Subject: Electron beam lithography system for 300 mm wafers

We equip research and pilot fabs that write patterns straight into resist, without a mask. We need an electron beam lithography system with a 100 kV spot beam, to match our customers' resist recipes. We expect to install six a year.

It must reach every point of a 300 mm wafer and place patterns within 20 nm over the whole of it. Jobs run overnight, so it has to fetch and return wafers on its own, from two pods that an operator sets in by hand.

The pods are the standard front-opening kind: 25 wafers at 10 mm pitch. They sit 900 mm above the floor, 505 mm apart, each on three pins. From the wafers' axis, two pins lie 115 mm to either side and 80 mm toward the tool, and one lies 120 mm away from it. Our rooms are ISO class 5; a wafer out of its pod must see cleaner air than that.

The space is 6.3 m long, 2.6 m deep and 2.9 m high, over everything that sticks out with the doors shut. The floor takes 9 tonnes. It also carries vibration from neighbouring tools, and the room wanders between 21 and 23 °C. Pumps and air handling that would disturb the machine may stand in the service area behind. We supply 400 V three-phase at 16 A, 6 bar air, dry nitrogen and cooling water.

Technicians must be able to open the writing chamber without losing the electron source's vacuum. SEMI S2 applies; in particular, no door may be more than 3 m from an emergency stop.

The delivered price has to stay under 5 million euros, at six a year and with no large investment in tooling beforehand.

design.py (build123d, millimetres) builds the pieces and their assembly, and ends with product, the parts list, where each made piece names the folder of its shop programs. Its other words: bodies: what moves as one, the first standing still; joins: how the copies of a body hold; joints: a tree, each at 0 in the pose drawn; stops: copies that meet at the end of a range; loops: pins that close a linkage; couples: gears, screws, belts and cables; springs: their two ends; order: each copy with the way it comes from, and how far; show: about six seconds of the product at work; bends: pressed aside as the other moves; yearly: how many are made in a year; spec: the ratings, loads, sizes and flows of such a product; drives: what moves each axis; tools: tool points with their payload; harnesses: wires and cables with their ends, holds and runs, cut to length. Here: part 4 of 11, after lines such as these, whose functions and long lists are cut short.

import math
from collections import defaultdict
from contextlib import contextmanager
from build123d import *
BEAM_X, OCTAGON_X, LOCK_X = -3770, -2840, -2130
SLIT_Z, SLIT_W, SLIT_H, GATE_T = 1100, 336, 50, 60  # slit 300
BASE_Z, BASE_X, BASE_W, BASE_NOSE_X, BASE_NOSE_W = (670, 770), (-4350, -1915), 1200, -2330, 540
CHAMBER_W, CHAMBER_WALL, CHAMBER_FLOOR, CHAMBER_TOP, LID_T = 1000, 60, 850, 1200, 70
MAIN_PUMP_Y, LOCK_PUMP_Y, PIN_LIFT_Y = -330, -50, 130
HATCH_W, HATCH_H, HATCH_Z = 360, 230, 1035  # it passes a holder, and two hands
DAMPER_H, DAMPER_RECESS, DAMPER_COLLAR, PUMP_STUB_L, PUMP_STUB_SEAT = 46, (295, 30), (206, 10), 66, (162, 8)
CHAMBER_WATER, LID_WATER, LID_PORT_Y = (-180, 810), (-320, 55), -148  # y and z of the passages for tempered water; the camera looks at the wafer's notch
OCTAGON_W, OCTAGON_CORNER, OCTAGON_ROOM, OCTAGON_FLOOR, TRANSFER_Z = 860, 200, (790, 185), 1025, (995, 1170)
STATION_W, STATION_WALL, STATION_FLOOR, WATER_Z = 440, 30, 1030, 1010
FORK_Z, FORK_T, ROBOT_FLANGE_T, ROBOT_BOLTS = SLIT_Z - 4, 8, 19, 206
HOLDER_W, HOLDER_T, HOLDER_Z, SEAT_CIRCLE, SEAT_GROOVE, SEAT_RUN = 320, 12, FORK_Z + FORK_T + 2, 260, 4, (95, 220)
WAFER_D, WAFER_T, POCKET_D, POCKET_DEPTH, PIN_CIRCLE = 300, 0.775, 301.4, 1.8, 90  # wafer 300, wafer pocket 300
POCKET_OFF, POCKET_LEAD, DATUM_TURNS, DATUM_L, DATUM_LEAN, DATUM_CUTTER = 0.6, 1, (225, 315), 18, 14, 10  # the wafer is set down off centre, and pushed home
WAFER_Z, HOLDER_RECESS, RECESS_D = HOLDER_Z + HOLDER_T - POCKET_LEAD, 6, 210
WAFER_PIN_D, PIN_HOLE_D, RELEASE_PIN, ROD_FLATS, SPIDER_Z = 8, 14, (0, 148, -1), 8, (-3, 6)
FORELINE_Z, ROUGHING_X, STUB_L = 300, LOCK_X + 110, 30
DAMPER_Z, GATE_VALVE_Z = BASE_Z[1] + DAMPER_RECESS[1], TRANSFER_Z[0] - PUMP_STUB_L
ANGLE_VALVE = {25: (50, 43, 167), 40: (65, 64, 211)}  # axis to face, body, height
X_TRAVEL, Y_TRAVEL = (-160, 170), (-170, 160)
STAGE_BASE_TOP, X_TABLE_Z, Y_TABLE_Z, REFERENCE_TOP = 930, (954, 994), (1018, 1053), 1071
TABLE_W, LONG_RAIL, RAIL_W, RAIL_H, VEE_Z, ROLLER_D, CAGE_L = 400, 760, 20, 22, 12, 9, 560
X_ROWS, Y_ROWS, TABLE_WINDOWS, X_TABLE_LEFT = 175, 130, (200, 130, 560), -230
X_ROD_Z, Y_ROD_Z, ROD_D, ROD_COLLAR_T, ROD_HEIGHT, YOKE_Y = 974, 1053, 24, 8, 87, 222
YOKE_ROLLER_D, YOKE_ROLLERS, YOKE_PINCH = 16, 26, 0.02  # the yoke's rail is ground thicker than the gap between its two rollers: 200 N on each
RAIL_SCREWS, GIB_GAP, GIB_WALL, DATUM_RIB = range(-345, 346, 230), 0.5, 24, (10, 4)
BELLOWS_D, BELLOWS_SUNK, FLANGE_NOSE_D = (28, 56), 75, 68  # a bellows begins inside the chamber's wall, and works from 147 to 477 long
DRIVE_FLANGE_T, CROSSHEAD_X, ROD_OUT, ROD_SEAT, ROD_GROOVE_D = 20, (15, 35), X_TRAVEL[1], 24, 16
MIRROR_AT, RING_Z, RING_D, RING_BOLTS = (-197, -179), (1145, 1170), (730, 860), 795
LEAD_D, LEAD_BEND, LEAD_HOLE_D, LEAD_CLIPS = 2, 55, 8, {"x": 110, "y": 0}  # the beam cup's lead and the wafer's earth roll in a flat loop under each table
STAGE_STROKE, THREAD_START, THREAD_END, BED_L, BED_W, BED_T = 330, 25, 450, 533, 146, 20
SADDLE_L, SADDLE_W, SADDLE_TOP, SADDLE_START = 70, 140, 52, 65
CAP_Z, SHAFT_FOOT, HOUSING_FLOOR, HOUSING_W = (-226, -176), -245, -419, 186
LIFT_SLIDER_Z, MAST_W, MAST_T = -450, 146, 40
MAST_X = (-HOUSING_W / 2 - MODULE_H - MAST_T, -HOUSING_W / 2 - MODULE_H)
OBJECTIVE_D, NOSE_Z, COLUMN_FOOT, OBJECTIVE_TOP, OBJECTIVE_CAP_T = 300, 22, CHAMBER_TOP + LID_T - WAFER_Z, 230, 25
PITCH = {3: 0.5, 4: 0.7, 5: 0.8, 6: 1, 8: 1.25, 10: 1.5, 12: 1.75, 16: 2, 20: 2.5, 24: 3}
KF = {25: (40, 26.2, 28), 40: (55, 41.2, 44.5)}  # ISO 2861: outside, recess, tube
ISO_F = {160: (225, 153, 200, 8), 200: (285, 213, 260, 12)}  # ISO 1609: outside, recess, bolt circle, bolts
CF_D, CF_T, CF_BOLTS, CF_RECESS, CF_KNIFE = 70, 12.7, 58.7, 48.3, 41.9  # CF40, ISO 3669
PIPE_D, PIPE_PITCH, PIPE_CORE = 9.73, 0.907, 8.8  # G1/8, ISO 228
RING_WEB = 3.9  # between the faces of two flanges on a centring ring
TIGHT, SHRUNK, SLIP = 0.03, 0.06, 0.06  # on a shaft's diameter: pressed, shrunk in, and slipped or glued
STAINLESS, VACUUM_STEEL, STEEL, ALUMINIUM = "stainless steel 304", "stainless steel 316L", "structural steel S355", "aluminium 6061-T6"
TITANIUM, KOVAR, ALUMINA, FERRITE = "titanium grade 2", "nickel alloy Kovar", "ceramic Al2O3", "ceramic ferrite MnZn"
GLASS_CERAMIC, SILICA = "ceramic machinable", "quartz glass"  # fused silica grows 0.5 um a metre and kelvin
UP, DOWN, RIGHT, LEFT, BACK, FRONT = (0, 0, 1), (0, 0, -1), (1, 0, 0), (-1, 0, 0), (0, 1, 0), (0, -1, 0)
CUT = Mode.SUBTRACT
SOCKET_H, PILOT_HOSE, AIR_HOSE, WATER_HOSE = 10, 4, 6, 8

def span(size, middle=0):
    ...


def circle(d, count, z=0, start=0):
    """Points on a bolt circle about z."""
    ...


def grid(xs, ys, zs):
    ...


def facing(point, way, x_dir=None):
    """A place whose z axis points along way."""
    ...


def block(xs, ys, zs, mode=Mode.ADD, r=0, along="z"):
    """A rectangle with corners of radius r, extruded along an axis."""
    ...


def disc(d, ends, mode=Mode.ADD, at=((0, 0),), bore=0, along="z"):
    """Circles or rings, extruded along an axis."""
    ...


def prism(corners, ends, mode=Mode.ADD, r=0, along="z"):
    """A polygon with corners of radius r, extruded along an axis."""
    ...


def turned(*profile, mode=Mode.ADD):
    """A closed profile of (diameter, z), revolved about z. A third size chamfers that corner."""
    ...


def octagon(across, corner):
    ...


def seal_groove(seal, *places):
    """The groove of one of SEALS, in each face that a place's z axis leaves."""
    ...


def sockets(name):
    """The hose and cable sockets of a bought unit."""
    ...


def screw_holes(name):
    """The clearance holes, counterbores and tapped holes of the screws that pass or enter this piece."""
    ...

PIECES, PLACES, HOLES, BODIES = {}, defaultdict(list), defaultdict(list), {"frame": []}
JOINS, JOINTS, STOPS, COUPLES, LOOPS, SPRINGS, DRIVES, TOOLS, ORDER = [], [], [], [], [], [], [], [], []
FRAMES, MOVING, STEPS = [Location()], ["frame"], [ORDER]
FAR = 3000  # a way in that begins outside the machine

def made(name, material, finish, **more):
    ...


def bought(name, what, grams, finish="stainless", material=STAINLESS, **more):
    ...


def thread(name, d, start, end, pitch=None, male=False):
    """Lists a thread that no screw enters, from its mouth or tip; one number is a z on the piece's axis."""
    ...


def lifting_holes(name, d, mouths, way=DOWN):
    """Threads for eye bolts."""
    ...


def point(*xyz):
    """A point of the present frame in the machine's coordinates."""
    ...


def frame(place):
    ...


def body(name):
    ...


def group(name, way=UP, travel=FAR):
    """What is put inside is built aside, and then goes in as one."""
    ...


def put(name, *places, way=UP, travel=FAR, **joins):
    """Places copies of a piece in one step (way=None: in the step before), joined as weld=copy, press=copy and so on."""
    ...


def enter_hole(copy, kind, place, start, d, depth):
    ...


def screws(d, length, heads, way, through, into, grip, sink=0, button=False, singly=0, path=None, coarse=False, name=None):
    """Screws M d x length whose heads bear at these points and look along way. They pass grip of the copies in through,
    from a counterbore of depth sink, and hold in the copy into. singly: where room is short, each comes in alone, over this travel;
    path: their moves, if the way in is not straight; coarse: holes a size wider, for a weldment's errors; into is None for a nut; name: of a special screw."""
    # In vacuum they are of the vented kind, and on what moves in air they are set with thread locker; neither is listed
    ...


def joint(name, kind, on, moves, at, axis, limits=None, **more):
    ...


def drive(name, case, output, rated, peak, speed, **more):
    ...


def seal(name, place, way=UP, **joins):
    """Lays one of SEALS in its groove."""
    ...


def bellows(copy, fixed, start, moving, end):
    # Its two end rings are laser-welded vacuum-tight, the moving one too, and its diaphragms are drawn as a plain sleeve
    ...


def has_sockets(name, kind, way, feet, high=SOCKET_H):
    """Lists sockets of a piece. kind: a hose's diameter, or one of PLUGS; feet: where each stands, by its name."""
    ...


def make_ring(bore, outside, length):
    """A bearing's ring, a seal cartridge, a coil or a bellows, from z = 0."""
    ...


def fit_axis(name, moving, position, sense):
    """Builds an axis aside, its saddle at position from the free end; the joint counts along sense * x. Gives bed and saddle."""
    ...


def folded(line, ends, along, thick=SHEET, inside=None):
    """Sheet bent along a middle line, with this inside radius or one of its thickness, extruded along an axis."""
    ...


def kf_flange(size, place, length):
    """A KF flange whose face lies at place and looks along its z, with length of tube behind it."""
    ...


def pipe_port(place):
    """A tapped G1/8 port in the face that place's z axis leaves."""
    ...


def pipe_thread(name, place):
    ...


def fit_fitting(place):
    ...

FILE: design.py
def kf_stub():
    with BuildPart() as part:
        kf_flange(25, Location(), STUB_L + 10)
    return part.part


@made("Chamber stub", VACUUM_STEEL, "stainless")
def make_chamber_stub():
    return kf_stub()


@made("Lock stub", ALUMINIUM, "aluminium")
def make_lock_stub():
    return kf_stub()


def stub_seat(place, wall):
    add(place * Solid.make_cylinder(KF[25][2] / 2, 10, Plane.XY.offset(-10)), mode=CUT)
    add(place * Solid.make_cylinder(KF[25][2] / 2 - 2, wall, Plane.XY.offset(-wall)), mode=CUT)


def centring_ring(recess, outside):
    with BuildPart() as part:
        disc(recess - 0.2, (-2, RING_WEB + 2), bore=recess - 3)
        disc(outside, (0, RING_WEB), bore=recess - 3)  # the web and its squeezed O-ring
    return part.part


@bought("KF25 ring", "seal ring for KF25 flanges, FKM on a stainless carrier", 11)
def make_kf25_ring():
    return centring_ring(KF[25][1], 39)


@bought("KF40 ring", "seal ring for KF40 flanges, FKM on a stainless carrier", 18)
def make_kf40_ring():
    return centring_ring(KF[40][1], 54)


@bought("ISO160 ring", "centering ring ISO160 with FKM O-ring and outer ring", 110)
def make_iso160_ring():
    return centring_ring(ISO_F[160][1], 178)


@bought("ISO200 ring", "centering ring ISO200 with FKM O-ring and outer ring", 150)
def make_iso200_ring():
    return centring_ring(ISO_F[200][1], 238)


def kf_clamp(size):
    """A vee rolled from strip 0.8 thick, which springs open to go round the flanges."""
    outside, strip = KF[size][0], 0.8
    inner, outer = ([(d, RING_WEB / 2 + 3 + grow + (outside - d) / 2 * math.tan(math.radians(15))) for d in (outside - 8, outside + 2 + 2 * grow)] for grow in (0, strip))
    with BuildPart() as part:
        turned(*inner, *[(d, -z) for d, z in inner[::-1] + outer], *outer[::-1])
        block(span(12), (outside / 2 + 1, outside / 2 + 13), span(10))  # lugs
        block(span(12 - 4 * strip), (0, outside), span(16), CUT)
        disc(5, (-9, 12), at=[(outside / 2 + 8, 0)], along="x")  # T-bolt and nut
        disc(9, (6, 10), at=[(outside / 2 + 8, 0)], along="x")
        disc(4, span(10), at=[(-7.8, outside / 2 + 8)])
    return part.part


@bought("KF25 clamp", "V-band clamp for KF25 flanges, spring strip 0.8, with T-bolt", 24, material="stainless spring steel 301", flexible=True)
def make_kf25_clamp():
    return kf_clamp(25)


@bought("KF40 clamp", "V-band clamp for KF40 flanges, spring strip 0.8, with T-bolt", 30, material="stainless spring steel 301", flexible=True)
def make_kf40_clamp():
    return kf_clamp(40)


def kf_joint(size, face, first, second):
    put(f"KF{size} clamp", face * Pos(0, 0, RING_WEB / 2) * Rot(0, 0, 90), way="opened", clamp=[first, second])


def fit_on_kf(size, face, port, name):
    """Ring, piece and clamp on the KF flange at face. The piece's own flange lies at its origin and looks to -z."""
    with frame(face):
        put(f"KF{size} ring", travel=10)
        piece = put(name, (0, 0, RING_WEB), travel=10)
    kf_joint(size, face, port, piece)
    return piece


def angle_valve(size):
    """The outlet looks to -x, the air cylinder stands toward +x."""
    reach, across, height = ANGLE_VALVE[size]
    with BuildPart() as part:
        disc(across, (-across / 2, height - reach), at=[(0, reach)], along="x")
        kf_flange(size, facing((0, 0, 0), DOWN), reach - 10)
        kf_flange(size, facing((-reach, 0, reach), LEFT), reach - 10)
        disc(KF[size][2] - 5, (0, reach), CUT)
        disc(KF[size][2] - 4, (-reach, across / 2), CUT, [(0, reach)], along="x")
        sockets(f"KF{size} valve")
    return part.part


for valve_size, (valve_reach, valve_d, valve_h) in ANGLE_VALVE.items():
    has_sockets(f"KF{valve_size} valve", PILOT_HOSE, UP, {"in": (valve_h - valve_reach - 15, 0, valve_reach + valve_d / 2)})


@bought("KF25 valve", "bellows angle valve KF25, spring to shut, air 6 bar", 420, "aluminium", "aluminium")
def make_kf25_valve():
    return angle_valve(25)


@bought("KF40 valve", "bellows angle valve KF40, spring to shut, air 6 bar", 950, "aluminium", "aluminium")
def make_kf40_valve():
    return angle_valve(40)


@bought("Vacuum gauge", "vacuum gauge KF25, wide range, cold cathode, 24 V 2 W", 600)
def make_vacuum_gauge():
    with BuildPart() as part:
        kf_flange(25, facing((0, 0, 0), DOWN), 30)
        disc(63, (30, 106))
        sockets("Vacuum gauge")
    return part.part


has_sockets("Vacuum gauge", "M12 5", UP, {"in": (0, 0, 106)})


TURBOS = {160: (159, 250, 170, 25, 113, 210), 200: (219, 400, 250, 40, 153, 272)}  # tube, length, foot, backing flange and its place


def turbopump(name, size):
    """It hangs from its ISO-F inlet at z = 0; the backing flange looks to +y."""
    (outside, recess, _, _), (tube_d, length, foot, backing, out, down) = ISO_F[size], TURBOS[size]
    with BuildPart() as part:
        turned((recess, 0), (outside, 0), (outside, -16), (tube_d, -16), (tube_d, -length / 2), (foot, -length / 2), (foot, -length), (0, -length), (0, -length / 2), (tube_d - 8, -length / 2), (tube_d - 8, -4.5), (recess, -4.5))
        block(span(0.75 * foot), (-foot / 2 - 39, -foot / 2 + 11), (-0.98 * length, -0.54 * length))  # drive electronics
        kf_flange(backing, facing((0, out, -down), BACK), 40)
        disc(20.2, (-0.8 * length, -length / 2), CUT)
        sockets(name)
        screw_holes(name)
    return part.part


for pump_name, pump_size in (("Main turbopump", 200), ("Lock turbopump", 160)):
    has_sockets(pump_name, WATER_HOSE, DOWN, {"in": (30, 30, -TURBOS[pump_size][1]), "out": (-30, -30, -TURBOS[pump_size][1])})
    has_sockets(pump_name, "M17 9", UP, {"drive": (0, -TURBOS[pump_size][2] / 2 - 28, -0.54 * TURBOS[pump_size][1])})


def turbo_rotor(size):
    tube_d, length = TURBOS[size][:2]
    with BuildPart() as part:
        disc(20, (0.2 - 0.8 * length, -12))
        disc(0.4 * tube_d, (0.2 - length / 2, -12))
        with Locations(*[Rot(0, 0, 30 * k + 15 * row) * Pos(0.32 * tube_d, 0, -24 - 40 * row) * Rot(40, 0, 0) for k in range(12) for row in range(2)]):
            Box(0.28 * tube_d, 0.1 * tube_d, 1.5)  # the first rows of blades
    return part.part


MAIN_TURBO, LOCK_TURBO = "turbomolecular pump ISO-F200, 1250 l/s, backing KF40, water-cooled motor 700 W", "turbomolecular pump ISO-F160, 685 l/s, on magnetic bearings, backing KF25, water-cooled motor 420 W"


@bought("Main turbopump", MAIN_TURBO, 28000)
def make_main_turbopump():
    return turbopump("Main turbopump", 200)


@bought("Main turbo rotor", MAIN_TURBO, 2800, "aluminium", "aluminium")
def make_main_turbo_rotor():
    return turbo_rotor(200)


@bought("Lock turbopump", LOCK_TURBO, 13000)
def make_lock_turbopump():
    return turbopump("Lock turbopump", 160)


@bought("Lock turbo rotor", LOCK_TURBO, 1160, "aluminium", "aluminium")
def make_lock_turbo_rotor():
    return turbo_rotor(160)


@bought("Pump damper", "vibration damper ISO-F200 with a weld collar: welded bellows in a split rubber jacket, with inlet guard", 6000)
def make_pump_damper():
    """The air presses its jacket against the chamber. The pump hangs on it at 25 Hz, and passes on a fiftieth of its 630 Hz."""
    (outside, recess), (collar, high), low = ISO_F[200][:2], DAMPER_COLLAR, -DAMPER_H
    with BuildPart() as part:
        jacket = [(collar, 0), (264, 0), (272, -8), (272, -16), (264, -24)]
        turned((200, high), (collar, high), *jacket, (outside, -24), (outside, low), (recess, low), (recess, low + 4.5), (200, low + 4.5))
        with BuildSketch(Plane.XY.offset(high - 1)):  # the guard's wires lie 4 apart; every fifth is drawn
            Circle(101)
            with GridLocations(20, 20, 10, 10):
                Rectangle(19, 19, mode=CUT)
        extrude(amount=1)
        screw_holes("Pump damper")
    return part.part


@made("Pump stub", ALUMINIUM, "aluminium")
def make_pump_stub():
    (outside, recess), (tube_d, seat), low = ISO_F[160][:2], PUMP_STUB_SEAT, -PUMP_STUB_L
    with BuildPart() as part:  # ISO-F160
        turned((150, seat), (tube_d - 0.1, seat, 0.5), (tube_d - 0.1, low + 16), (outside, low + 16), (outside, low), (recess, low), (recess, low + 4.5), (150, low + 4.5))
        screw_holes("Pump stub")
    return part.part


def fit_turbopump(name, size, seat, way, rpm, watts):
    """Under the ISO-F face at the present frame's origin, with its backing valve. Gives the valve."""
    (_, _, bolts, count), (_, length, _, backing, out, down) = ISO_F[size], TURBOS[size]
    put(f"ISO{size} ring", (0, 0, -RING_WEB), way=way)
    with frame(Pos(0, 0, -RING_WEB)):
        pump = put(f"{name} turbopump", way=way)
        with body(f"{name.lower()} turbo rotor"):
            rotor = put(f"{name} turbo rotor", way=None)
        joint(f"{name.lower()} turbo", "hinge", "frame", f"{name.lower()} turbo rotor", (0, 0, -down), UP)
        torque = round(watts / (rpm * math.pi / 30), 2)
        drive(f"{name.lower()} turbo", pump, rotor, torque, 2 * torque, 6 * rpm)
        screws(10, 35, circle(bolts, count, -16, 180 / count), DOWN, pump, seat, 16 + RING_WEB, singly=0.3 * length)
        return fit_on_kf(backing, facing((0, out, -down), BACK), pump, f"KF{backing} valve")


def small_flange():
    """The O-ring flange that feedthroughs and the camera share."""
    disc(CF_D, (0, 10))


def fit_small_flange(name, seat, rod=None, moving=None):
    """At the present frame's origin, on a groove for the flange seal."""
    seal("Flange seal", Location())
    unit = put(name, travel=150)
    if rod:
        with body(moving):
            rod = put(rod, way=None)
    screws(6, 20, circle(CF_BOLTS, 3, 10, 30), UP, unit, seat, 10)
    return unit, rod


def linear_feedthrough(name):
    with BuildPart() as part:
        small_flange()
        disc(42, (10, 80))  # round its bellows
        disc(46, (80, 150))
        disc(10.1, (0, 110), CUT)
        block((0, 9.1), span(4.06), (20, 110), CUT)
        sockets(name)
        screw_holes(name)
    return part.part


AIR_FEED, STEPPER_FEED = "linear vacuum feedthrough, bellows sealed, air cylinder 32 x 35 with reed switches", "linear vacuum feedthrough, bellows sealed, stepper actuator 24 V 10 W"
FEED_STROKE, FEED_TIP = 35, -40
ROD_THREAD = [{"male": False, "d": 6, "pitch": 1, "from": [0, 0, FEED_TIP], "to": [0, 0, FEED_TIP + 14]}]


@bought("Air feedthrough", AIR_FEED, 900)
def make_air_feedthrough():
    return linear_feedthrough("Air feedthrough")


has_sockets("Air feedthrough", PILOT_HOSE, LEFT, {"A": (-23, 0, 95), "B": (-23, 0, 135)})
has_sockets("Air feedthrough", "M8 4", LEFT, {"switches": (-23, 0, 115)})


@bought("Stepper feedthrough", STEPPER_FEED, 1100)
def make_stepper_feedthrough():
    return linear_feedthrough("Stepper feedthrough")


has_sockets("Stepper feedthrough", "M12 5", UP, {"in": (0, 0, 150)})


@bought("Air feedthrough rod", AIR_FEED, 80, threads=ROD_THREAD)
@bought("Stepper feedthrough rod", STEPPER_FEED, 80, threads=ROD_THREAD)
def make_feedthrough_rod():
    with BuildPart() as part:
        disc(10, (FEED_TIP, 100))
        block((0, 9), span(4), (60, 100))  # keeps it from turning
        disc(6, (FEED_TIP, FEED_TIP + 14), CUT)
        for side in (-1, 1):
            block(span(10), (side * ROD_FLATS / 2, side * 5), (FEED_TIP, FEED_TIP + 5), CUT)
    return part.part


@bought("Signal feedthrough", "vacuum feedthrough, four fibres and 15 pins, 50 V", 380)
def make_signal_feedthrough():
    with BuildPart() as part:
        small_flange()
        disc(36, (10, 32))
        screw_holes("Signal feedthrough")
    return part.part


has_sockets("Signal feedthrough", "push-pull 12", UP, {"in": (-8, 0, 32)}, 0)
has_sockets("Signal feedthrough", "LC", UP, {"fibres": (10, 0, 32)}, 0)
has_sockets("Signal feedthrough", "LC", DOWN, {"inner fibres": (6, 0, 0)}, 0)
has_sockets("Signal feedthrough", "solder", DOWN, {"pins": (-6, 0, 0), "signal": (0, 8, 0), "flange tag": (-7, 8, 0)}, 0)


SLIT_VALVE, GATE_VALVE = "slit valve 50 x 336 with air cylinder and reed switches, 6 bar", "vacuum gate valve ISO-F160 with air cylinder and reed switches, 6 bar"


@bought("Slit valve", SLIT_VALVE, 9180, "aluminium", "aluminium")
def make_slit_valve():
    with BuildPart() as part:
        block(span(GATE_T), span(440), (-120, 65))
        block(span(GATE_T), span(410), (-134, -120))  # bonnet
        block(span(GATE_T - 4), span(202), (-315, -134))  # air actuator
        block(span(GATE_T - 44), span(SLIT_W + 21), (-94, 34), CUT)
        block(span(GATE_T), span(SLIT_W), span(SLIT_H), CUT, 2, "x")
        sockets("Slit valve")
        screw_holes("Slit valve")
    return part.part


has_sockets("Slit valve", PILOT_HOSE, BACK, {"A": (0, 101, -170), "B": (0, 101, -260)})
has_sockets("Slit valve", "M8 4", BACK, {"switches": (0, 101, -215)})


@bought("Slit gate", SLIT_VALVE, 1645, "aluminium", "aluminium")
def make_slit_gate():
    with BuildPart() as part:
        block(span(GATE_T - 44.2), span(SLIT_W + 20), span(SLIT_H + 16), r=6, along="x")
    return part.part


@bought("Gate valve", GATE_VALVE, 14900)
def make_gate_valve():
    outside, recess = ISO_F[160][:2]
    with BuildPart() as part:
        disc(outside, (-70, 0))
        block(span(outside - 2), (-297, 0), (-55, -15))
        disc(64, (-565, -297), at=[(-35, 0)], along="y")  # air cylinder
        block(span(166), (-245, 84), (-42, -28), CUT)
        disc(151, (-70, 0), CUT)
        disc(recess, (-70, -65.5), CUT)
        disc(recess, (-4.5, 0), CUT)
        sockets("Gate valve")
        screw_holes("Gate valve")
    return part.part


has_sockets("Gate valve", PILOT_HOSE, LEFT, {"A": (-32, -320, -35), "B": (-32, -540, -35)})
has_sockets("Gate valve", "M8 4", LEFT, {"switches": (-32, -430, -35)})


@bought("Gate valve gate", GATE_VALVE, 2250)
def make_gate_valve_gate():
    with BuildPart() as part:
        disc(165, (-41.9, -28.1))
    return part.part


# ---------------------------------------------------------------- Holder and wafer


@bought("Wafer", "silicon wafer 300 mm", 127, "#555a66 plastic", "silicon", prop=True)
def make_wafer():
    with BuildPart() as part:
        disc(WAFER_D, (0, WAFER_T))
        prism([(0, 1 - WAFER_D / 2), (-2, -1 - WAFER_D / 2), (2, -1 - WAFER_D / 2)], (0, WAFER_T), CUT)
    return part.part


SPRING_T, SPRING_X, SPRING_Z, SPRING_LEAN, SPRING_PRESS = 0.8, (-6, 34, 50), (4.8, HOLDER_T - 0.1), 10, 0.5  # x: its tip, and its foot's sides
SPRING_BED, SPRING_BEND_R, SPRING_FOOT_Y, SPRING_SCREW_Y, SPRING_SLOT_Y = 2.6, 2 * SPRING_T, 128, 134.5, 141.5


def spring_leaf(z):
    """The middle of the clamp spring's leaf at this height in the holder, as (y, z)."""
    lean = math.radians(SPRING_LEAN)
    return WAFER_D / 2 - SPRING_PRESS + SPRING_T / 2 / math.cos(lean) + (WAFER_Z - HOLDER_Z - z) * math.tan(lean), z

@made("Holder", TITANIUM, "titanium")
def make_holder():
    """The clamp spring pushes the wafer against two datum lips. All three lean over its edge, and wedge it down on the lapped floor."""
    floor, crest, edge = HOLDER_T - POCKET_DEPTH, HOLDER_T - POCKET_LEAD, WAFER_D / 2
    undercut, cutter = (crest - floor) * math.tan(math.radians(DATUM_LEAN)), DATUM_CUTTER / 2
    with BuildPart() as part:
        prism(octagon(HOLDER_W, 62), (0, HOLDER_T), r=10)
        with BuildPart(mode=Mode.PRIVATE) as pocket:
            turned((0, floor), (POCKET_D, floor), (POCKET_D, crest), (POCKET_D + 2 * POCKET_LEAD, HOLDER_T), (0, HOLDER_T))
        add(Pos(0, POCKET_OFF, 0) * pocket.part, mode=CUT)
        with BuildPart(mode=Mode.PRIVATE) as lip:
            prism([(floor, edge), (crest, edge), (HOLDER_T, edge + POCKET_LEAD), (HOLDER_T, edge + 5), (floor, edge + 5)], span(2 * DATUM_L), along="y")
        add([Rot(0, 0, turn) * lip.part for turn in DATUM_TURNS])
        with BuildPart(mode=Mode.PRIVATE) as relief:
            with BuildSketch(Plane.XY.offset(floor)), Locations((edge + undercut - cutter + 0.01, 0)):
                SlotCenterToCenter(DATUM_L - 2, DATUM_CUTTER, 90)
            extrude(amount=POCKET_DEPTH, taper=DATUM_LEAN)
        add([Rot(0, 0, turn) * relief.part for turn in DATUM_TURNS], mode=CUT)
        disc(RECESS_D, (0, HOLDER_RECESS), CUT)  # lightens it, and centres it on the fork
        disc(PIN_HOLE_D, (0, HOLDER_T), CUT, circle(PIN_CIRCLE, 3))
        with BuildPart(mode=Mode.PRIVATE) as groove:
            prism([(-SEAT_GROOVE, 0), (SEAT_GROOVE, 0), (0, SEAT_GROOVE)], SEAT_RUN, along="x")
        add([Rot(0, 0, 120 * k) * groove.part for k in range(3)], mode=CUT)
        block((SPRING_X[0] - 4, SPRING_X[2] + 5), (SPRING_SLOT_Y, HOLDER_W / 2 - 3), (0, HOLDER_T), CUT, 3.5)
        block((SPRING_X[1] - 0.2, SPRING_X[2] + 0.2), (SPRING_FOOT_Y - 4, edge), (0, SPRING_BED), CUT, 3.5)
        screw_holes("Holder")
    return part.part


@made("Clamp spring", "beryllium copper", "gold", flexible=True)
def make_clamp_spring():
    """Its leaf, of 3 N/mm, presses on the wafer's edge with 1.5 N, and earths it. The fourth pin of the lock's spider holds it 2 off, at 360 MPa, until the wafer lies down."""
    (tip, *foot), knee = SPRING_X, spring_leaf(SPRING_BED - SPRING_T / 2)
    low, top = (Vector(spring_leaf(z)) for z in SPRING_Z)
    half = Vector(SPRING_T / 2, 0).rotate(Axis.Z, SPRING_LEAN)
    with BuildPart() as part:
        folded([(SPRING_FOOT_Y, knee[1]), knee, (top.X, top.Y)], foot, "x", SPRING_T, SPRING_BEND_R)
        prism([(corner.X, corner.Y) for corner in (low - half, low + half, top + half, top - half)], (tip, foot[0]), along="x")
        screw_holes("Clamp spring")
    return part.part


def seat_post(height, foot):
    """It is bonded into a hole of its floor; the cone at its top carries one of the holder's grooves."""
    apex = height + SEAT_GROOVE
    with BuildPart() as part:
        turned((0, -10), (foot, -10, 1), (foot, 0), (16, 0), (16, apex - 8), (2, apex - 1), (0, apex - 1))
    return part.part


@made("Stage post", TITANIUM, "titanium")
def make_stage_post():
    return seat_post(HOLDER_Z - REFERENCE_TOP, 10)


@made("Station post", "PEEK ESD", "black plastic")
def make_station_post():
    return seat_post(HOLDER_Z - STATION_FLOOR, 10 - SLIP)


has_sockets("Stage post", "solder", BACK, {"earth": (0, 8, 4)}, 0)
has_sockets("Stage post", "solder", FRONT, {"link": (0, -8, 4)}, 0)


def fit_holder(name, posts, loaded):
    """Gives its clamp spring."""
    with frame(Pos(0, 0, HOLDER_Z)):
        with group(name):
            holder, spring = put("Holder", rests=posts), put("Clamp spring", way=DOWN)
            screws(3, 6, [(sum(SPRING_X[1:]) / 2, SPRING_SCREW_Y, SPRING_BED - SPRING_T)], DOWN, spring, holder, SPRING_T, button=True)
        if loaded:
            put("Wafer", (0, 0, HOLDER_T - POCKET_DEPTH), rests=holder)
    return spring


# ---------------------------------------------------------------- Writing chamber and stage

HALF = CHAMBER_W / 2
HATCH = facing((0, -HALF, HATCH_Z), FRONT, RIGHT)
GAUGE_PORT, SIGNAL_PORT = facing((300, -HALF, 1100), FRONT), facing((-300, -HALF, 1100), FRONT)
ROD_PORTS = facing((-HALF, 0, X_ROD_Z), LEFT), facing((0, HALF, Y_ROD_Z), BACK)


def water_ends(y, z):
    return [facing((side * HALF, y, z), (side, 0, 0)) for side in (-1, 1)]


def water_passage(y, z):
    disc(PIPE_CORE, span(CHAMBER_W), CUT, [(y, z)], along="x")
    for port in water_ends(y, z):
        pipe_port(port)


def slit(xs):
    block(xs, span(SLIT_W), span(SLIT_H, SLIT_Z), CUT, 6, "x")


@made("Writing chamber", "mild steel S235", "nickel")
def make_writing_chamber():
    inside = CHAMBER_W - 2 * CHAMBER_WALL
    with BuildPart() as part:
        block(span(CHAMBER_W), span(CHAMBER_W), (BASE_Z[1], CHAMBER_TOP), r=20)
        block(span(inside), span(inside), (CHAMBER_FLOOR, CHAMBER_TOP), CUT, 40)
        slit((inside / 2, HALF))
        disc(200, (BASE_Z[1], CHAMBER_FLOOR), CUT, [(0, MAIN_PUMP_Y)])
        disc(DAMPER_RECESS[0], (BASE_Z[1], DAMPER_Z), CUT, [(0, MAIN_PUMP_Y)])
        disc(DAMPER_COLLAR[0], (DAMPER_Z, DAMPER_Z + DAMPER_COLLAR[1]), CUT, [(0, MAIN_PUMP_Y)])
        block(span(HATCH_W), (-HALF, -inside / 2), span(HATCH_H, HATCH_Z), CUT, 20, "y")
        water_passage(*CHAMBER_WATER)
        disc(30, (-HALF, -inside / 2), CUT, [(SIGNAL_PORT.position.Z, SIGNAL_PORT.position.X)], along="y")
        disc(FLANGE_NOSE_D + 2, (-HALF, -inside / 2), CUT, [(0, X_ROD_Z)], along="x")
        disc(FLANGE_NOSE_D + 2, (inside / 2, HALF), CUT, [(Y_ROD_Z, 0)], along="y")
        stub_seat(GAUGE_PORT, CHAMBER_WALL)
        seal_groove("Chamber lid seal", Pos(0, 0, CHAMBER_TOP))
        seal_groove("Hatch seal", HATCH)
        seal_groove("Flange seal", SIGNAL_PORT)
        seal_groove("Large flange seal", *ROD_PORTS)
        screw_holes("Writing chamber")
    return part.part


@made("Chamber lid", "mild steel S235", "nickel")
def make_chamber_lid():
    with BuildPart() as part:
        block(span(CHAMBER_W), span(CHAMBER_W), (0, LID_T), r=20)
        disc(OBJECTIVE_D, (0, LID_T), CUT)
        seal_groove("Column foot seal", Pos(0, 0, LID_T))
        water_passage(*LID_WATER)
        screw_holes("Chamber lid")
    return part.part


for tempered_name, tempered_at in (("Writing chamber", CHAMBER_WATER), ("Chamber lid", LID_WATER)):
    for water_end in water_ends(*tempered_at):
        pipe_thread(tempered_name, water_end)


@made("Hatch cover", "mild steel S235", "nickel")
def make_hatch_cover():
    with BuildPart() as part:
        block(span(HATCH_W + 76), span(HATCH_H + 76), (0, 20), r=18)
        screw_holes("Hatch cover")
    return part.part


@made("Stage base", ALUMINIUM, "aluminium")
def make_stage_base():
    high = STAGE_BASE_TOP - CHAMBER_FLOOR
    with BuildPart() as part:
        back = X_ROWS + 1 + RAIL_W
        block(span(LONG_RAIL + 20), span(2 * (back + GIB_WALL)), (0, high + 12))
        block(span(LONG_RAIL + 20), (-back - GIB_GAP, back), (high, high + 12), CUT)  # leaves one rail's shoulder, and a wall for the screws that preload the other
        screw_holes("Stage base")
    return part.part


def datum_ribs(rows):
    """Under a table: the backs of its two short rails lie against them."""
    return [span(DATUM_RIB[0], side * (rows - 1 - RAIL_W - DATUM_RIB[0] / 2)) for side in (-1, 1)]


@made("X table", ALUMINIUM, "aluminium")
def make_x_table():
    """It reaches out from under the Y table, where a key gets at the rod's set screw."""
    high = X_TABLE_Z[1] - X_TABLE_Z[0]
    with BuildPart() as part:
        block((X_TABLE_LEFT, TABLE_W / 2), span(LONG_RAIL + 20), (0, high + 12))
        back = Y_ROWS + 1 + RAIL_W
        for xs in ((-back, back + GIB_GAP), (back + GIB_WALL, TABLE_W / 2)):
            block(xs, span(LONG_RAIL + 20), (high, high + 12), CUT)
        for ys in datum_ribs(X_ROWS):
            block((X_TABLE_LEFT, TABLE_W / 2), ys, (-DATUM_RIB[1], 0))
        for y in span(TABLE_WINDOWS[2]):
            block(span(TABLE_WINDOWS[0]), span(TABLE_WINDOWS[1], y), (0, high), CUT, 20)
        disc(ROD_D + 0.1, (X_TABLE_LEFT, X_TABLE_LEFT + ROD_SEAT + 2), CUT, [(0, X_ROD_Z - X_TABLE_Z[0])], along="x")
        screw_holes("X table")
    return part.part


for wall_side in (-1, 1):
    lifting_holes("Writing chamber", 24, grid(span(840), [wall_side * HALF], [CHAMBER_TOP - 60]), (0, -wall_side, 0))
lifting_holes("Chamber lid", 20, grid(span(800), span(800), [LID_T]))
lifting_holes("Stage base", 12, grid(span(560), [0], [STAGE_BASE_TOP - CHAMBER_FLOOR]))
lifting_holes("X table", 10, grid([0], span(260), [X_TABLE_Z[1] - X_TABLE_Z[0]]))
HOLES["X table"].append(("clear", (LEAD_BEND, LEAD_BEND, 0), UP, LEAD_HOLE_D, X_TABLE_Z[1] - X_TABLE_Z[0]))


@made("Y table", GLASS_CERAMIC, "white ceramic")  # glass-ceramic with bonded inserts
def make_y_table():
    with BuildPart() as part:
        block(span(TABLE_W), span(TABLE_W), (0, Y_TABLE_Z[1] - Y_TABLE_Z[0]), r=6)
        for xs in datum_ribs(Y_ROWS):
            block(xs, span(TABLE_W), (-DATUM_RIB[1], 0))
        disc(LEAD_HOLE_D, (0, Y_TABLE_Z[1] - Y_TABLE_Z[0]), CUT, [(-LEAD_BEND, LEAD_BEND)])
        screw_holes("Y table")
    return part.part


STAGE_MARKS = [(-150, y, REFERENCE_TOP) for y in span(300)]


@made("Reference plate", SILICA, "silver")
def make_reference_plate():
    """It is bonded to the Y table on three small pads, which let the table grow under it.
    Its top is silvered but for a ring round the beam cup, and silver epoxy joins that film to the three earthed posts."""
    high = REFERENCE_TOP - Y_TABLE_Z[1]
    with BuildPart() as part:
        block(span(TABLE_W), span(TABLE_W), (0, high), r=6)
        disc(10.1, (high - 12, high), CUT, circle(SEAT_CIRCLE, 3, start=180) + STAGE_MARKS)
        disc(LEAD_HOLE_D, (0, high), CUT, [(-LEAD_BEND, LEAD_BEND)])
    return part.part


@made("Bar mirror", SILICA, "silver")
def make_bar_mirror():
    with BuildPart() as part:
        block(span(MIRROR_AT[1] - MIRROR_AT[0]), span(350), (0, WAFER_Z + 6 - REFERENCE_TOP))
    return part.part


@made("Beam cup", TITANIUM, "titanium")
def make_beam_cup():
    top = WAFER_Z - REFERENCE_TOP
    with BuildPart() as part:
        turned((0, -10), (10, -10, 0.5), (10, 0), (20, 0), (20, top), (2, top), (2, top - 16), (0, top - 16))
    return part.part


has_sockets("Beam cup", "solder", RIGHT, {"in": (10, 0, 4)}, 0)


@bought("Calibration mark", "calibration chip 10 x 10, tungsten on silicon, on a titanium stub", 65, "titanium", "titanium")
def make_calibration_mark():
    top = WAFER_Z - REFERENCE_TOP - 0.8
    with BuildPart() as part:
        turned((0, -10), (10, -10, 0.5), (10, 0), (20, 0), (20, top), (0, top))
        block(span(10), span(10), (top, top + 0.8))
    return part.part


has_sockets("Calibration mark", "solder", FRONT, {"in": (0, -10, 4)}, 0)


def vee_rail(name, length):
    """It lies along x on z = 0; its vee looks to -y, at the rollers' line."""
    half = ROLLER_D / math.sqrt(2)
    with BuildPart() as part:
        prism([(1, 0), (1 + RAIL_W, 0), (1 + RAIL_W, RAIL_H), (1, RAIL_H), (1, VEE_Z + half - 1), (half, VEE_Z), (1, VEE_Z - half + 1)], span(length), along="x")
        screw_holes(name)
    return part.part


ROLLER_GUIDE = "crossed roller guide 9, non-magnetic, for vacuum, with a rack and pinion that lead its cage"


@bought("Long vee rail", ROLLER_GUIDE, 2400, "ground steel", VACUUM_STEEL)
def make_long_vee_rail():
    return vee_rail("Long vee rail", LONG_RAIL)


@bought("Short vee rail", ROLLER_GUIDE, 1260, "ground steel", VACUUM_STEEL)
def make_short_vee_rail():
    return vee_rail("Short vee rail", TABLE_W)


@bought("Roller cage", ROLLER_GUIDE, 70, "bright steel", "ceramic and bronze")
def make_roller_cage():
    with BuildPart() as part:
        block(span(CAGE_L), span(1), span(18))
        with Locations(*[Pos(28 * (k - 9.5), 0, 0) * Rot(45 + 90 * (k % 2), 0, 0) for k in range(20)]):
            Cylinder(ROLLER_D / 2 - 0.01, ROLLER_D - 0.4)
    return part.part


@bought("Lead clip", "cable clip 2 for vacuum, with a foot to bond", 1, "#b8a888 plastic", "PEEK")
def make_lead_clip():
    with BuildPart() as part:
        disc(14, (0, 2))
        block(span(8), span(5), (0, VEE_Z + 3))
        disc(LEAD_D, span(8), CUT, [(0, VEE_Z)], along="x")
        block(span(8), span(0.6), (VEE_Z, VEE_Z + 3), CUT)
    return part.part


def fit_guide(z, rows, lower, upper_name, upper_z, upper_t, name):
    """Two crossed roller rows along x on the lower piece, and the table that runs on them. Gives the table."""
    fixed, moving, screw_y = MOVING[-1], f"{name} table", 14
    for turn in (0, 180):
        with frame(Rot(0, 0, turn) * Pos(0, rows, z)):
            screws(6, 25, grid(RAIL_SCREWS, [screw_y], [RAIL_H - 7]), UP, put("Long vee rail"), lower, RAIL_H - 7, 7)
    # Once the table is on, these push one long rail in until the rollers are preloaded; its own screws are then drawn tight
    screws(6, 25, grid(RAIL_SCREWS, [-rows - 1 - RAIL_W - 25], [z + 6]), FRONT, [], lower, 25 - GIB_WALL, path=[(0, -27, 0), (0, 0, FAR)])
    rails, travel = [], [v / 2 for v in (X_TRAVEL if name == "x" else Y_TRAVEL)]
    for row, sense in ((f"{name} cage 1", 1), (f"{name} cage 2", -1)):
        with frame(Rot(0, 0, 90 - 90 * sense) * Pos(0, rows, z + VEE_Z)):
            with body(row):
                cage = put("Roller cage", way=[(0, -20, 0), (0, 0, FAR)])
            with body(moving):
                rails.append(put("Short vee rail", Pos(0, 0, VEE_Z) * Rot(180, 0, 0), way=[(0, -20, 0), (0, 0, FAR)]))
            joint(row, "slide", fixed, row, (0, 0, 0), (sense, 0, 0), travel)
            COUPLES.append({"follows": row, "drive": "stage x" if name == "x" else moving, "ratio": 0.5, "between": [cage, rails[-1]], "unit": True})
    put("Lead clip", (LEAD_CLIPS[name], -LEAD_BEND, z), glue=lower)
    with body(moving):
        with group(f"{name} table with its clip"):
            table = put(upper_name, Pos(0, 0, upper_z) * Rot(0, 0, -90 * (name == "y")))
            put("Lead clip", facing((LEAD_CLIPS[name], LEAD_BEND, upper_z), DOWN), way=DOWN, glue=table)
        for side, rail in zip((1, -1), rails):
            screws(6, 35, grid((-150, 0, 150), [side * (rows - screw_y)], [upper_z + 25]), UP, table, rail, 25, upper_t - 25)
    return table


@made("Yoke", "titanium grade 5", "dark grey steel")
def make_yoke():
    """The Y rod's two rollers pinch its hard-coated rail, so the table follows without play."""
    back, rail = TABLE_W / 2 - YOKE_Y, span(YOKE_ROLLERS - YOKE_ROLLER_D + YOKE_PINCH, YOKE_ROLLERS / 2)
    with BuildPart() as part:
        block(span(TABLE_W), (back, rail[1]), (0, 22))
        block(span(TABLE_W), (back + 12, rail[0]), (8, 22), CUT)
        screw_holes("Yoke")
    return part.part


@bought("Yoke roller", "track roller 16 x 11 with stud M6, stainless, vacuum grease", 19, threads=[{"male": True, "d": 6, "pitch": 1, "from": [0, 0, 0], "to": [0, 0, 14]}])
def make_yoke_roller():
    with BuildPart() as part:
        turned((0, -18), (YOKE_ROLLER_D, -18), (YOKE_ROLLER_D, -7), (11, -7), (11, 0), (6, 0), (6, 14), (0, 14))
    return part.part


ROD_FACE = SADDLE_START + ROD_OUT + CROSSHEAD_X[0]
BELLOWS_L = BELLOWS_SUNK + ROD_FACE - ROD_COLLAR_T
X_ROD_L, Y_ROD_L = (HALF + DRIVE_FLANGE_T + ROD_FACE - end for end in (-X_TABLE_LEFT, YOKE_Y))
ROD_GROOVE = span(8, X_ROD_L + ROD_SEAT / 2)  # for the tip of the table's set screw


@made("X rod", VACUUM_STEEL, "stainless")
def make_x_rod():
    near, far = ROD_GROOVE
    with BuildPart() as part:
        groove = [(ROD_D, near), (ROD_GROOVE_D, near), (ROD_GROOVE_D, far), (ROD_D, far)]
        turned((0, 0), (BELLOWS_D[1], 0), (BELLOWS_D[1], ROD_COLLAR_T), (ROD_D, ROD_COLLAR_T), *groove, (ROD_D, X_ROD_L + ROD_SEAT, 1), (0, X_ROD_L + ROD_SEAT))
        screw_holes("X rod")
    return part.part


@made("Y rod", VACUUM_STEEL, "stainless")
def make_y_rod():
    with BuildPart() as part:
        turned((0, 0), (BELLOWS_D[1], 0), (BELLOWS_D[1], ROD_COLLAR_T), (ROD_D, ROD_COLLAR_T), (ROD_D, Y_ROD_L + 12), (0, Y_ROD_L + 12))
        block((-ROD_D / 2, -8), span(ROD_D), (Y_ROD_L - YOKE_ROLLERS - 12, Y_ROD_L + 12), CUT)
        disc(6, span(ROD_D), CUT, [(0, Y_ROD_L), (0, Y_ROD_L - YOKE_ROLLERS)], along="x")  # M6 for the rollers
        screw_holes("Y rod")
    return part.part


for roller_z in (Y_ROD_L, Y_ROD_L - YOKE_ROLLERS):
    thread("Y rod", 6, (-8, 0, roller_z), (ROD_D / 2, 0, roller_z))


@made("Stage bellows", VACUUM_STEEL, "stainless")
def make_stage_bellows():
    """Edge-welded from 280 pairs of diaphragms 0.13 thick, which flex through 250 MPa; PEEK rings in every fortieth fold ride on the rod."""
    return make_ring(*BELLOWS_D, BELLOWS_L)


@made("Drive flange", VACUUM_STEEL, "stainless")
def make_drive_flange():
    with BuildPart() as part:
        block((-DRIVE_FLANGE_T, 0), span(210), (-BED_T - 4, ROD_HEIGHT + 65), r=10, along="x")
        disc(FLANGE_NOSE_D, (-BELLOWS_SUNK - 3, 0), at=[(0, ROD_HEIGHT)], bore=BELLOWS_D[0], along="x")
        disc(BELLOWS_D[1] + 4, (-BELLOWS_SUNK, 0), CUT, [(0, ROD_HEIGHT)], along="x")
        screw_holes("Drive flange")
    return part.part


def fit_stage_drive(letter, chamber, moving, sense):
    """In the frame of its bed, whose x points away from the chamber."""
    name, root = f"stage {letter.lower()}", (-BELLOWS_SUNK, 0, ROD_HEIGHT)
    seal("Large flange seal", facing((-DRIVE_FLANGE_T, 0, ROD_HEIGHT), RIGHT), RIGHT)
    with group(f"{name} drive", RIGHT):
        flange = put("Drive flange")
        folds = put("Stage bellows", facing(root, RIGHT), way=RIGHT, weld=flange)
        with body(moving):
            rod = put(f"{letter} rod", facing((ROD_FACE, 0, ROD_HEIGHT), LEFT), way=RIGHT)
        bellows(folds, "frame", root, moving, (ROD_FACE - ROD_COLLAR_T, 0, ROD_HEIGHT))
        with group(f"{name} axis", RIGHT):
            bed, saddle = fit_axis(name, moving, ROD_OUT, sense)
        screws(8, 35, grid([-11], span(120), [-BED_T / 2]), LEFT, flange, bed, 11, DRIVE_FLANGE_T - 11)
        with body(moving):
            screws(8, 35, [(ROD_FACE + 20, 0, ROD_HEIGHT)], RIGHT, saddle, rod, 20)
    screws(10, 35, grid([0], span(180), (-10, ROD_HEIGHT + 50)), RIGHT, flange, chamber, DRIVE_FLANGE_T)


@made("Metrology ring", "nickel alloy Invar", "nickel")
def make_metrology_ring():
    with BuildPart() as part:
        disc(RING_D[1], (0, RING_Z[1] - RING_Z[0]), bore=RING_D[0])
        screw_holes("Metrology ring")
    return part.part


@made("Ring flexure", TITANIUM, "titanium")
def make_ring_flexure():
    high = CHAMBER_TOP - 1 - RING_Z[1]
    with BuildPart() as part:
        turned((8, 0), (24, 0), (24, 4), (12, 4), (12, high - 4), (24, high - 4), (24, high), (8, high))
    return part.part


@made("Lid shield", "nickel alloy mu-metal", "nickel")
def make_lid_shield():
    with BuildPart() as part:
        disc(RING_D[1], (0, 1), bore=OBJECTIVE_D + 10)
        screw_holes("Lid shield")
    return part.part


@bought("Interferometer", "plane mirror laser interferometer, fibre fed, 633 nm, for vacuum", 450)
def make_interferometer():
    with BuildPart() as part:
        block(span(50), span(60), (-50, 0), r=3)
        disc(8, (22, 25), CUT, [(y, WAFER_Z - RING_Z[0]) for y in span(13)], along="x")
        screw_holes("Interferometer")
    return part.part


@bought("Height sensor", "head of an optical height sensor, 8 degrees grazing, fibre fed, for vacuum", 330, "titanium", "titanium")
def make_height_sensor():
    lens = WAFER_Z + 25 - CHAMBER_TOP + 1
    with BuildPart() as part:
        block(span(30), span(70), (-6, 0), r=4)
        block(span(70), span(36), (lens - 8, 0), r=3)
        disc(10, (-35, -32), CUT, [(0, lens)], along="x")
        screw_holes("Height sensor")
    return part.part


has_sockets("Height sensor", "lead", RIGHT, {"in": (35, 0, -14)}, 0)
has_sockets("Interferometer", "lead", FRONT, {"right": (0, -30, -10)}, 0)
has_sockets("Interferometer", "lead", BACK, {"left": (0, 30, -10)}, 0)


def fit_writing_chamber(base):
    """About the beam's axis. Gives chamber, lid and the backing valve."""
    with group("writing chamber"):
        chamber = put("Writing chamber")
        stub = put("Chamber stub", GAUGE_PORT * Pos(0, 0, STUB_L), way=FRONT, weld=chamber)
        damper = put("Pump damper", (0, MAIN_PUMP_Y, DAMPER_Z), way=DOWN, weld=chamber)
    screws(16, 130, grid((-200, 400), span(860), [BASE_Z[0]]), DOWN, base, chamber, 100)
    with frame(Pos(0, MAIN_PUMP_Y, DAMPER_Z - DAMPER_H)):
        valve = fit_turbopump("Main", 200, damper, [(0, 0, -94), (0, -FAR, 0)], 37800, 700)
    stage_base = put("Stage base", (0, 0, CHAMBER_FLOOR))
    screws(10, 80, grid(span(640), span(240), [CHAMBER_FLOOR + 65]), UP, stage_base, chamber, 65, 15)
    x_table = fit_guide(STAGE_BASE_TOP, X_ROWS, stage_base, "X table", X_TABLE_Z[0], 52, "x")
    with body("x table"), frame(Rot(0, 0, 90)):
        y_table = fit_guide(X_TABLE_Z[1], Y_ROWS, x_table, "Y table", Y_TABLE_Z[0], 35, "y")
    joint("y table", "slide", "x table", "y table", (Y_ROWS, 0, X_TABLE_Z[1] + VEE_Z), BACK, Y_TRAVEL)
    with body("y table"):
        plate = put("Reference plate", (0, 0, Y_TABLE_Z[1]), glue=y_table)
        put("Bar mirror", (sum(MIRROR_AT) / 2, 5, REFERENCE_TOP), Pos(-5, sum(MIRROR_AT) / 2, REFERENCE_TOP) * Rot(0, 0, 90), glue=plate)
        put("Beam cup", STAGE_MARKS[0], glue=plate)
        put("Calibration mark", STAGE_MARKS[1], glue=plate)
        with frame(Rot(0, 0, 180)):
            fit_holder("stage holder", put("Stage post", *circle(SEAT_CIRCLE, 3, REFERENCE_TOP), glue=plate), True)
        TOOLS.append({"on": plate, "at": point(0, 0, WAFER_Z), "payload_kg": 5})
    with frame(facing((-HALF - DRIVE_FLANGE_T, 0, X_ROD_Z - ROD_HEIGHT), UP, LEFT)):
        fit_stage_drive("X", chamber, "x table", -1)
    with body("x table"):
        screws(6, 25, [(X_TABLE_LEFT + ROD_SEAT / 2, 0, X_ROD_Z + ROD_GROOVE_D / 2 + 25)], UP, [], x_table, 1)
    with frame(facing((0, HALF + DRIVE_FLANGE_T, Y_ROD_Z - ROD_HEIGHT), UP, BACK)):
        fit_stage_drive("Y", chamber, "y rod", 1)
    with body("y rod"):
        put("Yoke roller", *grid([0], (YOKE_Y, YOKE_Y + YOKE_ROLLERS), [Y_ROD_Z - 8]), way=[(0, 0, -19), (60, 0, 0), (0, 0, FAR)])
    with body("y table"):
        yoke = put("Yoke", (0, YOKE_Y, Y_TABLE_Z[0]), way=[(TABLE_W / 2 + 20, 0, 0), (0, 5, 0), (0, 0, FAR)])
        screws(6, 25, grid(span(382), [TABLE_W / 2 + 12], [Y_TABLE_Z[0] + 14]), BACK, yoke, y_table, 12, 29)
    LOOPS.append({"between": ["y table", "y rod"], "type": "slot", "at": point(0, YOKE_Y, Y_ROD_Z - 20), "axis": list(UP), "along": list(RIGHT)})
    with frame(HATCH):
        seal("Hatch seal", Location())
        screws(10, 35, grid(span(HATCH_W + 40), span(HATCH_H + 40), [20]), UP, put("Hatch cover"), chamber, 20)
    fit_on_kf(25, GAUGE_PORT * Pos(0, 0, STUB_L), stub, "Vacuum gauge")
    seal("Chamber lid seal", Pos(0, 0, CHAMBER_TOP))
    with group("chamber lid"):
        lid = put("Chamber lid", (0, 0, CHAMBER_TOP))
        shield = put("Lid shield", (0, 0, CHAMBER_TOP - 1), way=DOWN)
        put("Ring flexure", *circle(RING_BOLTS, 3, RING_Z[1], 105), way=DOWN)
        with group("metrology ring", DOWN):
            ring = put("Metrology ring", (0, 0, RING_Z[0]))
            for turn in (0, 90):
                with frame(Rot(0, 0, turn) * Pos(-RING_BOLTS / 2, 0, RING_Z[0])):
                    screws(5, 35, grid([0], span(40), [25]), UP, ring, put("Interferometer", way=DOWN), 25, button=True)
        screws(6, 70, circle(RING_BOLTS, 3, RING_Z[0], 105), DOWN, [ring, shield], lid, CHAMBER_TOP - RING_Z[0])
        for turn in (135, 315):  # one sends a ray to the wafer under the objective, the other sees where it arrives
            with frame(Rot(0, 0, turn) * Pos(215, 0, CHAMBER_TOP - 1)):
                screws(5, 16, grid([0], span(54), [-6]), DOWN, [put("Height sensor", way=DOWN), shield], lid, 7)
    rim = [(u, v) for u in span(500) for v in span(CHAMBER_W - 44)]
    screws(12, 45, [(*p, CHAMBER_TOP + 27) for u, v in rim for p in ((u, v), (v, u))], UP, lid, chamber, 27, LID_T - 27)
    for z, passage in ((CHAMBER_TOP, LID_WATER), (0, CHAMBER_WATER)):
        for port in water_ends(*passage):
            fit_fitting(Pos(0, 0, z) * port)
    return chamber, lid, valve


# ---------------------------------------------------------------- Octagon, side chambers and load lock

MOUTHS = [Rot(0, 0, 90 * k) * facing((OCTAGON_W / 2, 0, SLIT_Z), RIGHT, BACK) for k in range(4)]
LOCK_MOUTHS = [Rot(0, 0, 180 * k) * facing((STATION_W / 2, 0, SLIT_Z), RIGHT, BACK) for k in range(2)]
LOCK_PORTS = [facing((x - LOCK_X, STATION_W / 2, SLIT_Z - 20), BACK) for x in (ROUGHING_X, LOCK_X, 2 * LOCK_X - ROUGHING_X)]  # roughing, gauge, vent
WATER_PORTS = [facing((0, side * STATION_W / 2, WATER_Z), (0, side, 0)) for side in (-1, 1)]
PIN_LIFT = facing((0, PIN_LIFT_Y, TRANSFER_Z[0]), DOWN)
LEG_STUD, OCTAGON_LEGS, LOCK_LEGS = 18, grid(span(560), span(560), TRANSFER_Z[:1]), grid([168], span(340), TRANSFER_Z[:1])


@made("Chamber leg", STAINLESS, "stainless")
def make_chamber_leg():
    """Its stud goes into a chamber's floor. Its foot is screwed down once the slits' joints are drawn tight."""
    low = BASE_Z[1] - TRANSFER_Z[0]
    with BuildPart() as part:
        turned((0, low), (50, low, 1), (50, 0, 1), (9.4, 0), (9.4, 3), (12, 3), (12, LEG_STUD, 1), (0, LEG_STUD))
        disc(10, span(50), CUT, [(0, low / 2)], along="x")  # for a tommy bar
        screw_holes("Chamber leg")
    return part.part


thread("Chamber leg", 12, LEG_STUD, 3, male=True)


def fit_legs(chamber, places):
    for at in places:
        enter_hole(chamber, "tap", facing(at, DOWN), 0, 12, LEG_STUD + 3)
        enter_hole(chamber, "core", facing(at, DOWN), 0, 12 - PITCH[12], LEG_STUD + 3 + 2 * PITCH[12])
    put("Chamber leg", *places, way=DOWN)


@made("Octagon", ALUMINIUM, "aluminium")
def make_octagon():
    with BuildPart() as part:
        prism(octagon(OCTAGON_W, OCTAGON_CORNER), TRANSFER_Z)
        prism(octagon(*OCTAGON_ROOM), (OCTAGON_FLOOR, TRANSFER_Z[1]), CUT, 30)
        slit(span(OCTAGON_W))
        block(span(SLIT_W), span(OCTAGON_W), span(SLIT_H, SLIT_Z), CUT, 6, "y")
        disc(80, (TRANSFER_Z[0], OCTAGON_FLOOR), CUT)
        seal_groove("Octagon lid seal", Pos(0, 0, TRANSFER_Z[1]))
        seal_groove("Slit seal", *MOUTHS)
        screw_holes("Octagon")
    return part.part


@made("Octagon lid", ALUMINIUM, "aluminium")
def make_octagon_lid():
    with BuildPart() as part:
        prism(octagon(OCTAGON_W, OCTAGON_CORNER), (0, 30))
        screw_holes("Octagon lid")
    return part.part


lifting_holes("Octagon lid", 10, circle(600, 3, 30))


@made("Robot flange", VACUUM_STEEL, "stainless")
def make_robot_flange():
    with BuildPart() as part:
        block((MAST_X[0] - 5, 115), span(230), (-ROBOT_FLANGE_T, 0), r=10)
        disc(72, (-ROBOT_FLANGE_T, 0), CUT)
        seal_groove("Large flange seal", Location())
        screw_holes("Robot flange")
    return part.part


ROBOT_BELLOWS_L = TRANSFER_Z[0] - ROBOT_FLANGE_T - FORK_Z - CAP_Z[1]


@made("Robot bellows", VACUUM_STEEL, "stainless")
def make_robot_bellows():
    return make_ring(92, 122, ROBOT_BELLOWS_L)


@made("Robot hanger", ALUMINIUM, "anodised aluminium")
def make_robot_hanger():
    with BuildPart() as part:
        block(MAST_X, span(MAST_W), (-395, 0))
        screw_holes("Robot hanger")
    return part.part


def station_shell():
    inside = STATION_W - 2 * STATION_WALL
    block(span(STATION_W), span(STATION_W), TRANSFER_Z, r=6)
    block(span(inside), span(inside), (STATION_FLOOR, TRANSFER_Z[1]), CUT, 20)
    slit((-STATION_W / 2, 0))
    disc(10, (STATION_FLOOR - 12, STATION_FLOOR), CUT, circle(SEAT_CIRCLE, 3))
    seal_groove("Station lid seal", Pos(0, 0, TRANSFER_Z[1]))


@made("Side chamber", ALUMINIUM, "aluminium")
def make_side_chamber():
    with BuildPart() as part:
        station_shell()
        disc(PIPE_CORE, span(STATION_W), CUT, [(WATER_Z, 0)], along="y")  # tempered water runs through the floor
        for port in WATER_PORTS:
            pipe_port(port)
        screw_holes("Side chamber")
    return part.part


for water_port in WATER_PORTS:
    pipe_thread("Side chamber", water_port)


@made("Load lock", ALUMINIUM, "aluminium")
def make_load_lock():
    floor = (TRANSFER_Z[0], STATION_FLOOR)
    with BuildPart() as part:
        station_shell()
        slit((0, STATION_W / 2))
        disc(150, floor, CUT, [(0, LOCK_PUMP_Y)])
        disc(PUMP_STUB_SEAT[0], (floor[0], floor[0] + PUMP_STUB_SEAT[1]), CUT, [(0, LOCK_PUMP_Y)])
        disc(14, floor, CUT, [(0, PIN_LIFT_Y)])
        for port in LOCK_PORTS:
            stub_seat(port, STATION_WALL)
        seal_groove("Slit seal", *LOCK_MOUTHS)
        seal_groove("Flange seal", PIN_LIFT)
        screw_holes("Load lock")
    return part.part


@made("Lock lid", ALUMINIUM, "aluminium")
def make_lock_lid():
    with BuildPart() as part:
        block(span(STATION_W), span(STATION_W), (0, 20), r=6)
        screw_holes("Lock lid")
    return part.part


@made("Side chamber lid", ALUMINIUM, "aluminium")
def make_side_chamber_lid():
    with BuildPart() as part:
        block(span(STATION_W), span(STATION_W), (0, 20), r=6)
        disc(30, (0, 20), CUT, [(0, LID_PORT_Y)])
        seal_groove("Flange seal", Pos(0, LID_PORT_Y, 20))
        screw_holes("Side chamber lid")
    return part.part


@bought("Alignment camera", "camera with telecentric lens and vacuum window, 24 V 4 W", 620, "black anodised", "aluminium")
def make_alignment_camera():
    """The holder's lips fix the wafer's centre, so its notch gives its angle, by which the pattern is then turned."""
    with BuildPart() as part:
        small_flange()
        disc(36, (10, 120))
        block(span(36), span(36), (120, 165), r=8)
        disc(26, (0, 4), CUT)
        screw_holes("Alignment camera")
        sockets("Alignment camera")
    return part.part


has_sockets("Alignment camera", "M12 8", UP, {"in": (0, 0, 165)})


SOAK_H, PELTIER_T = 52, 4
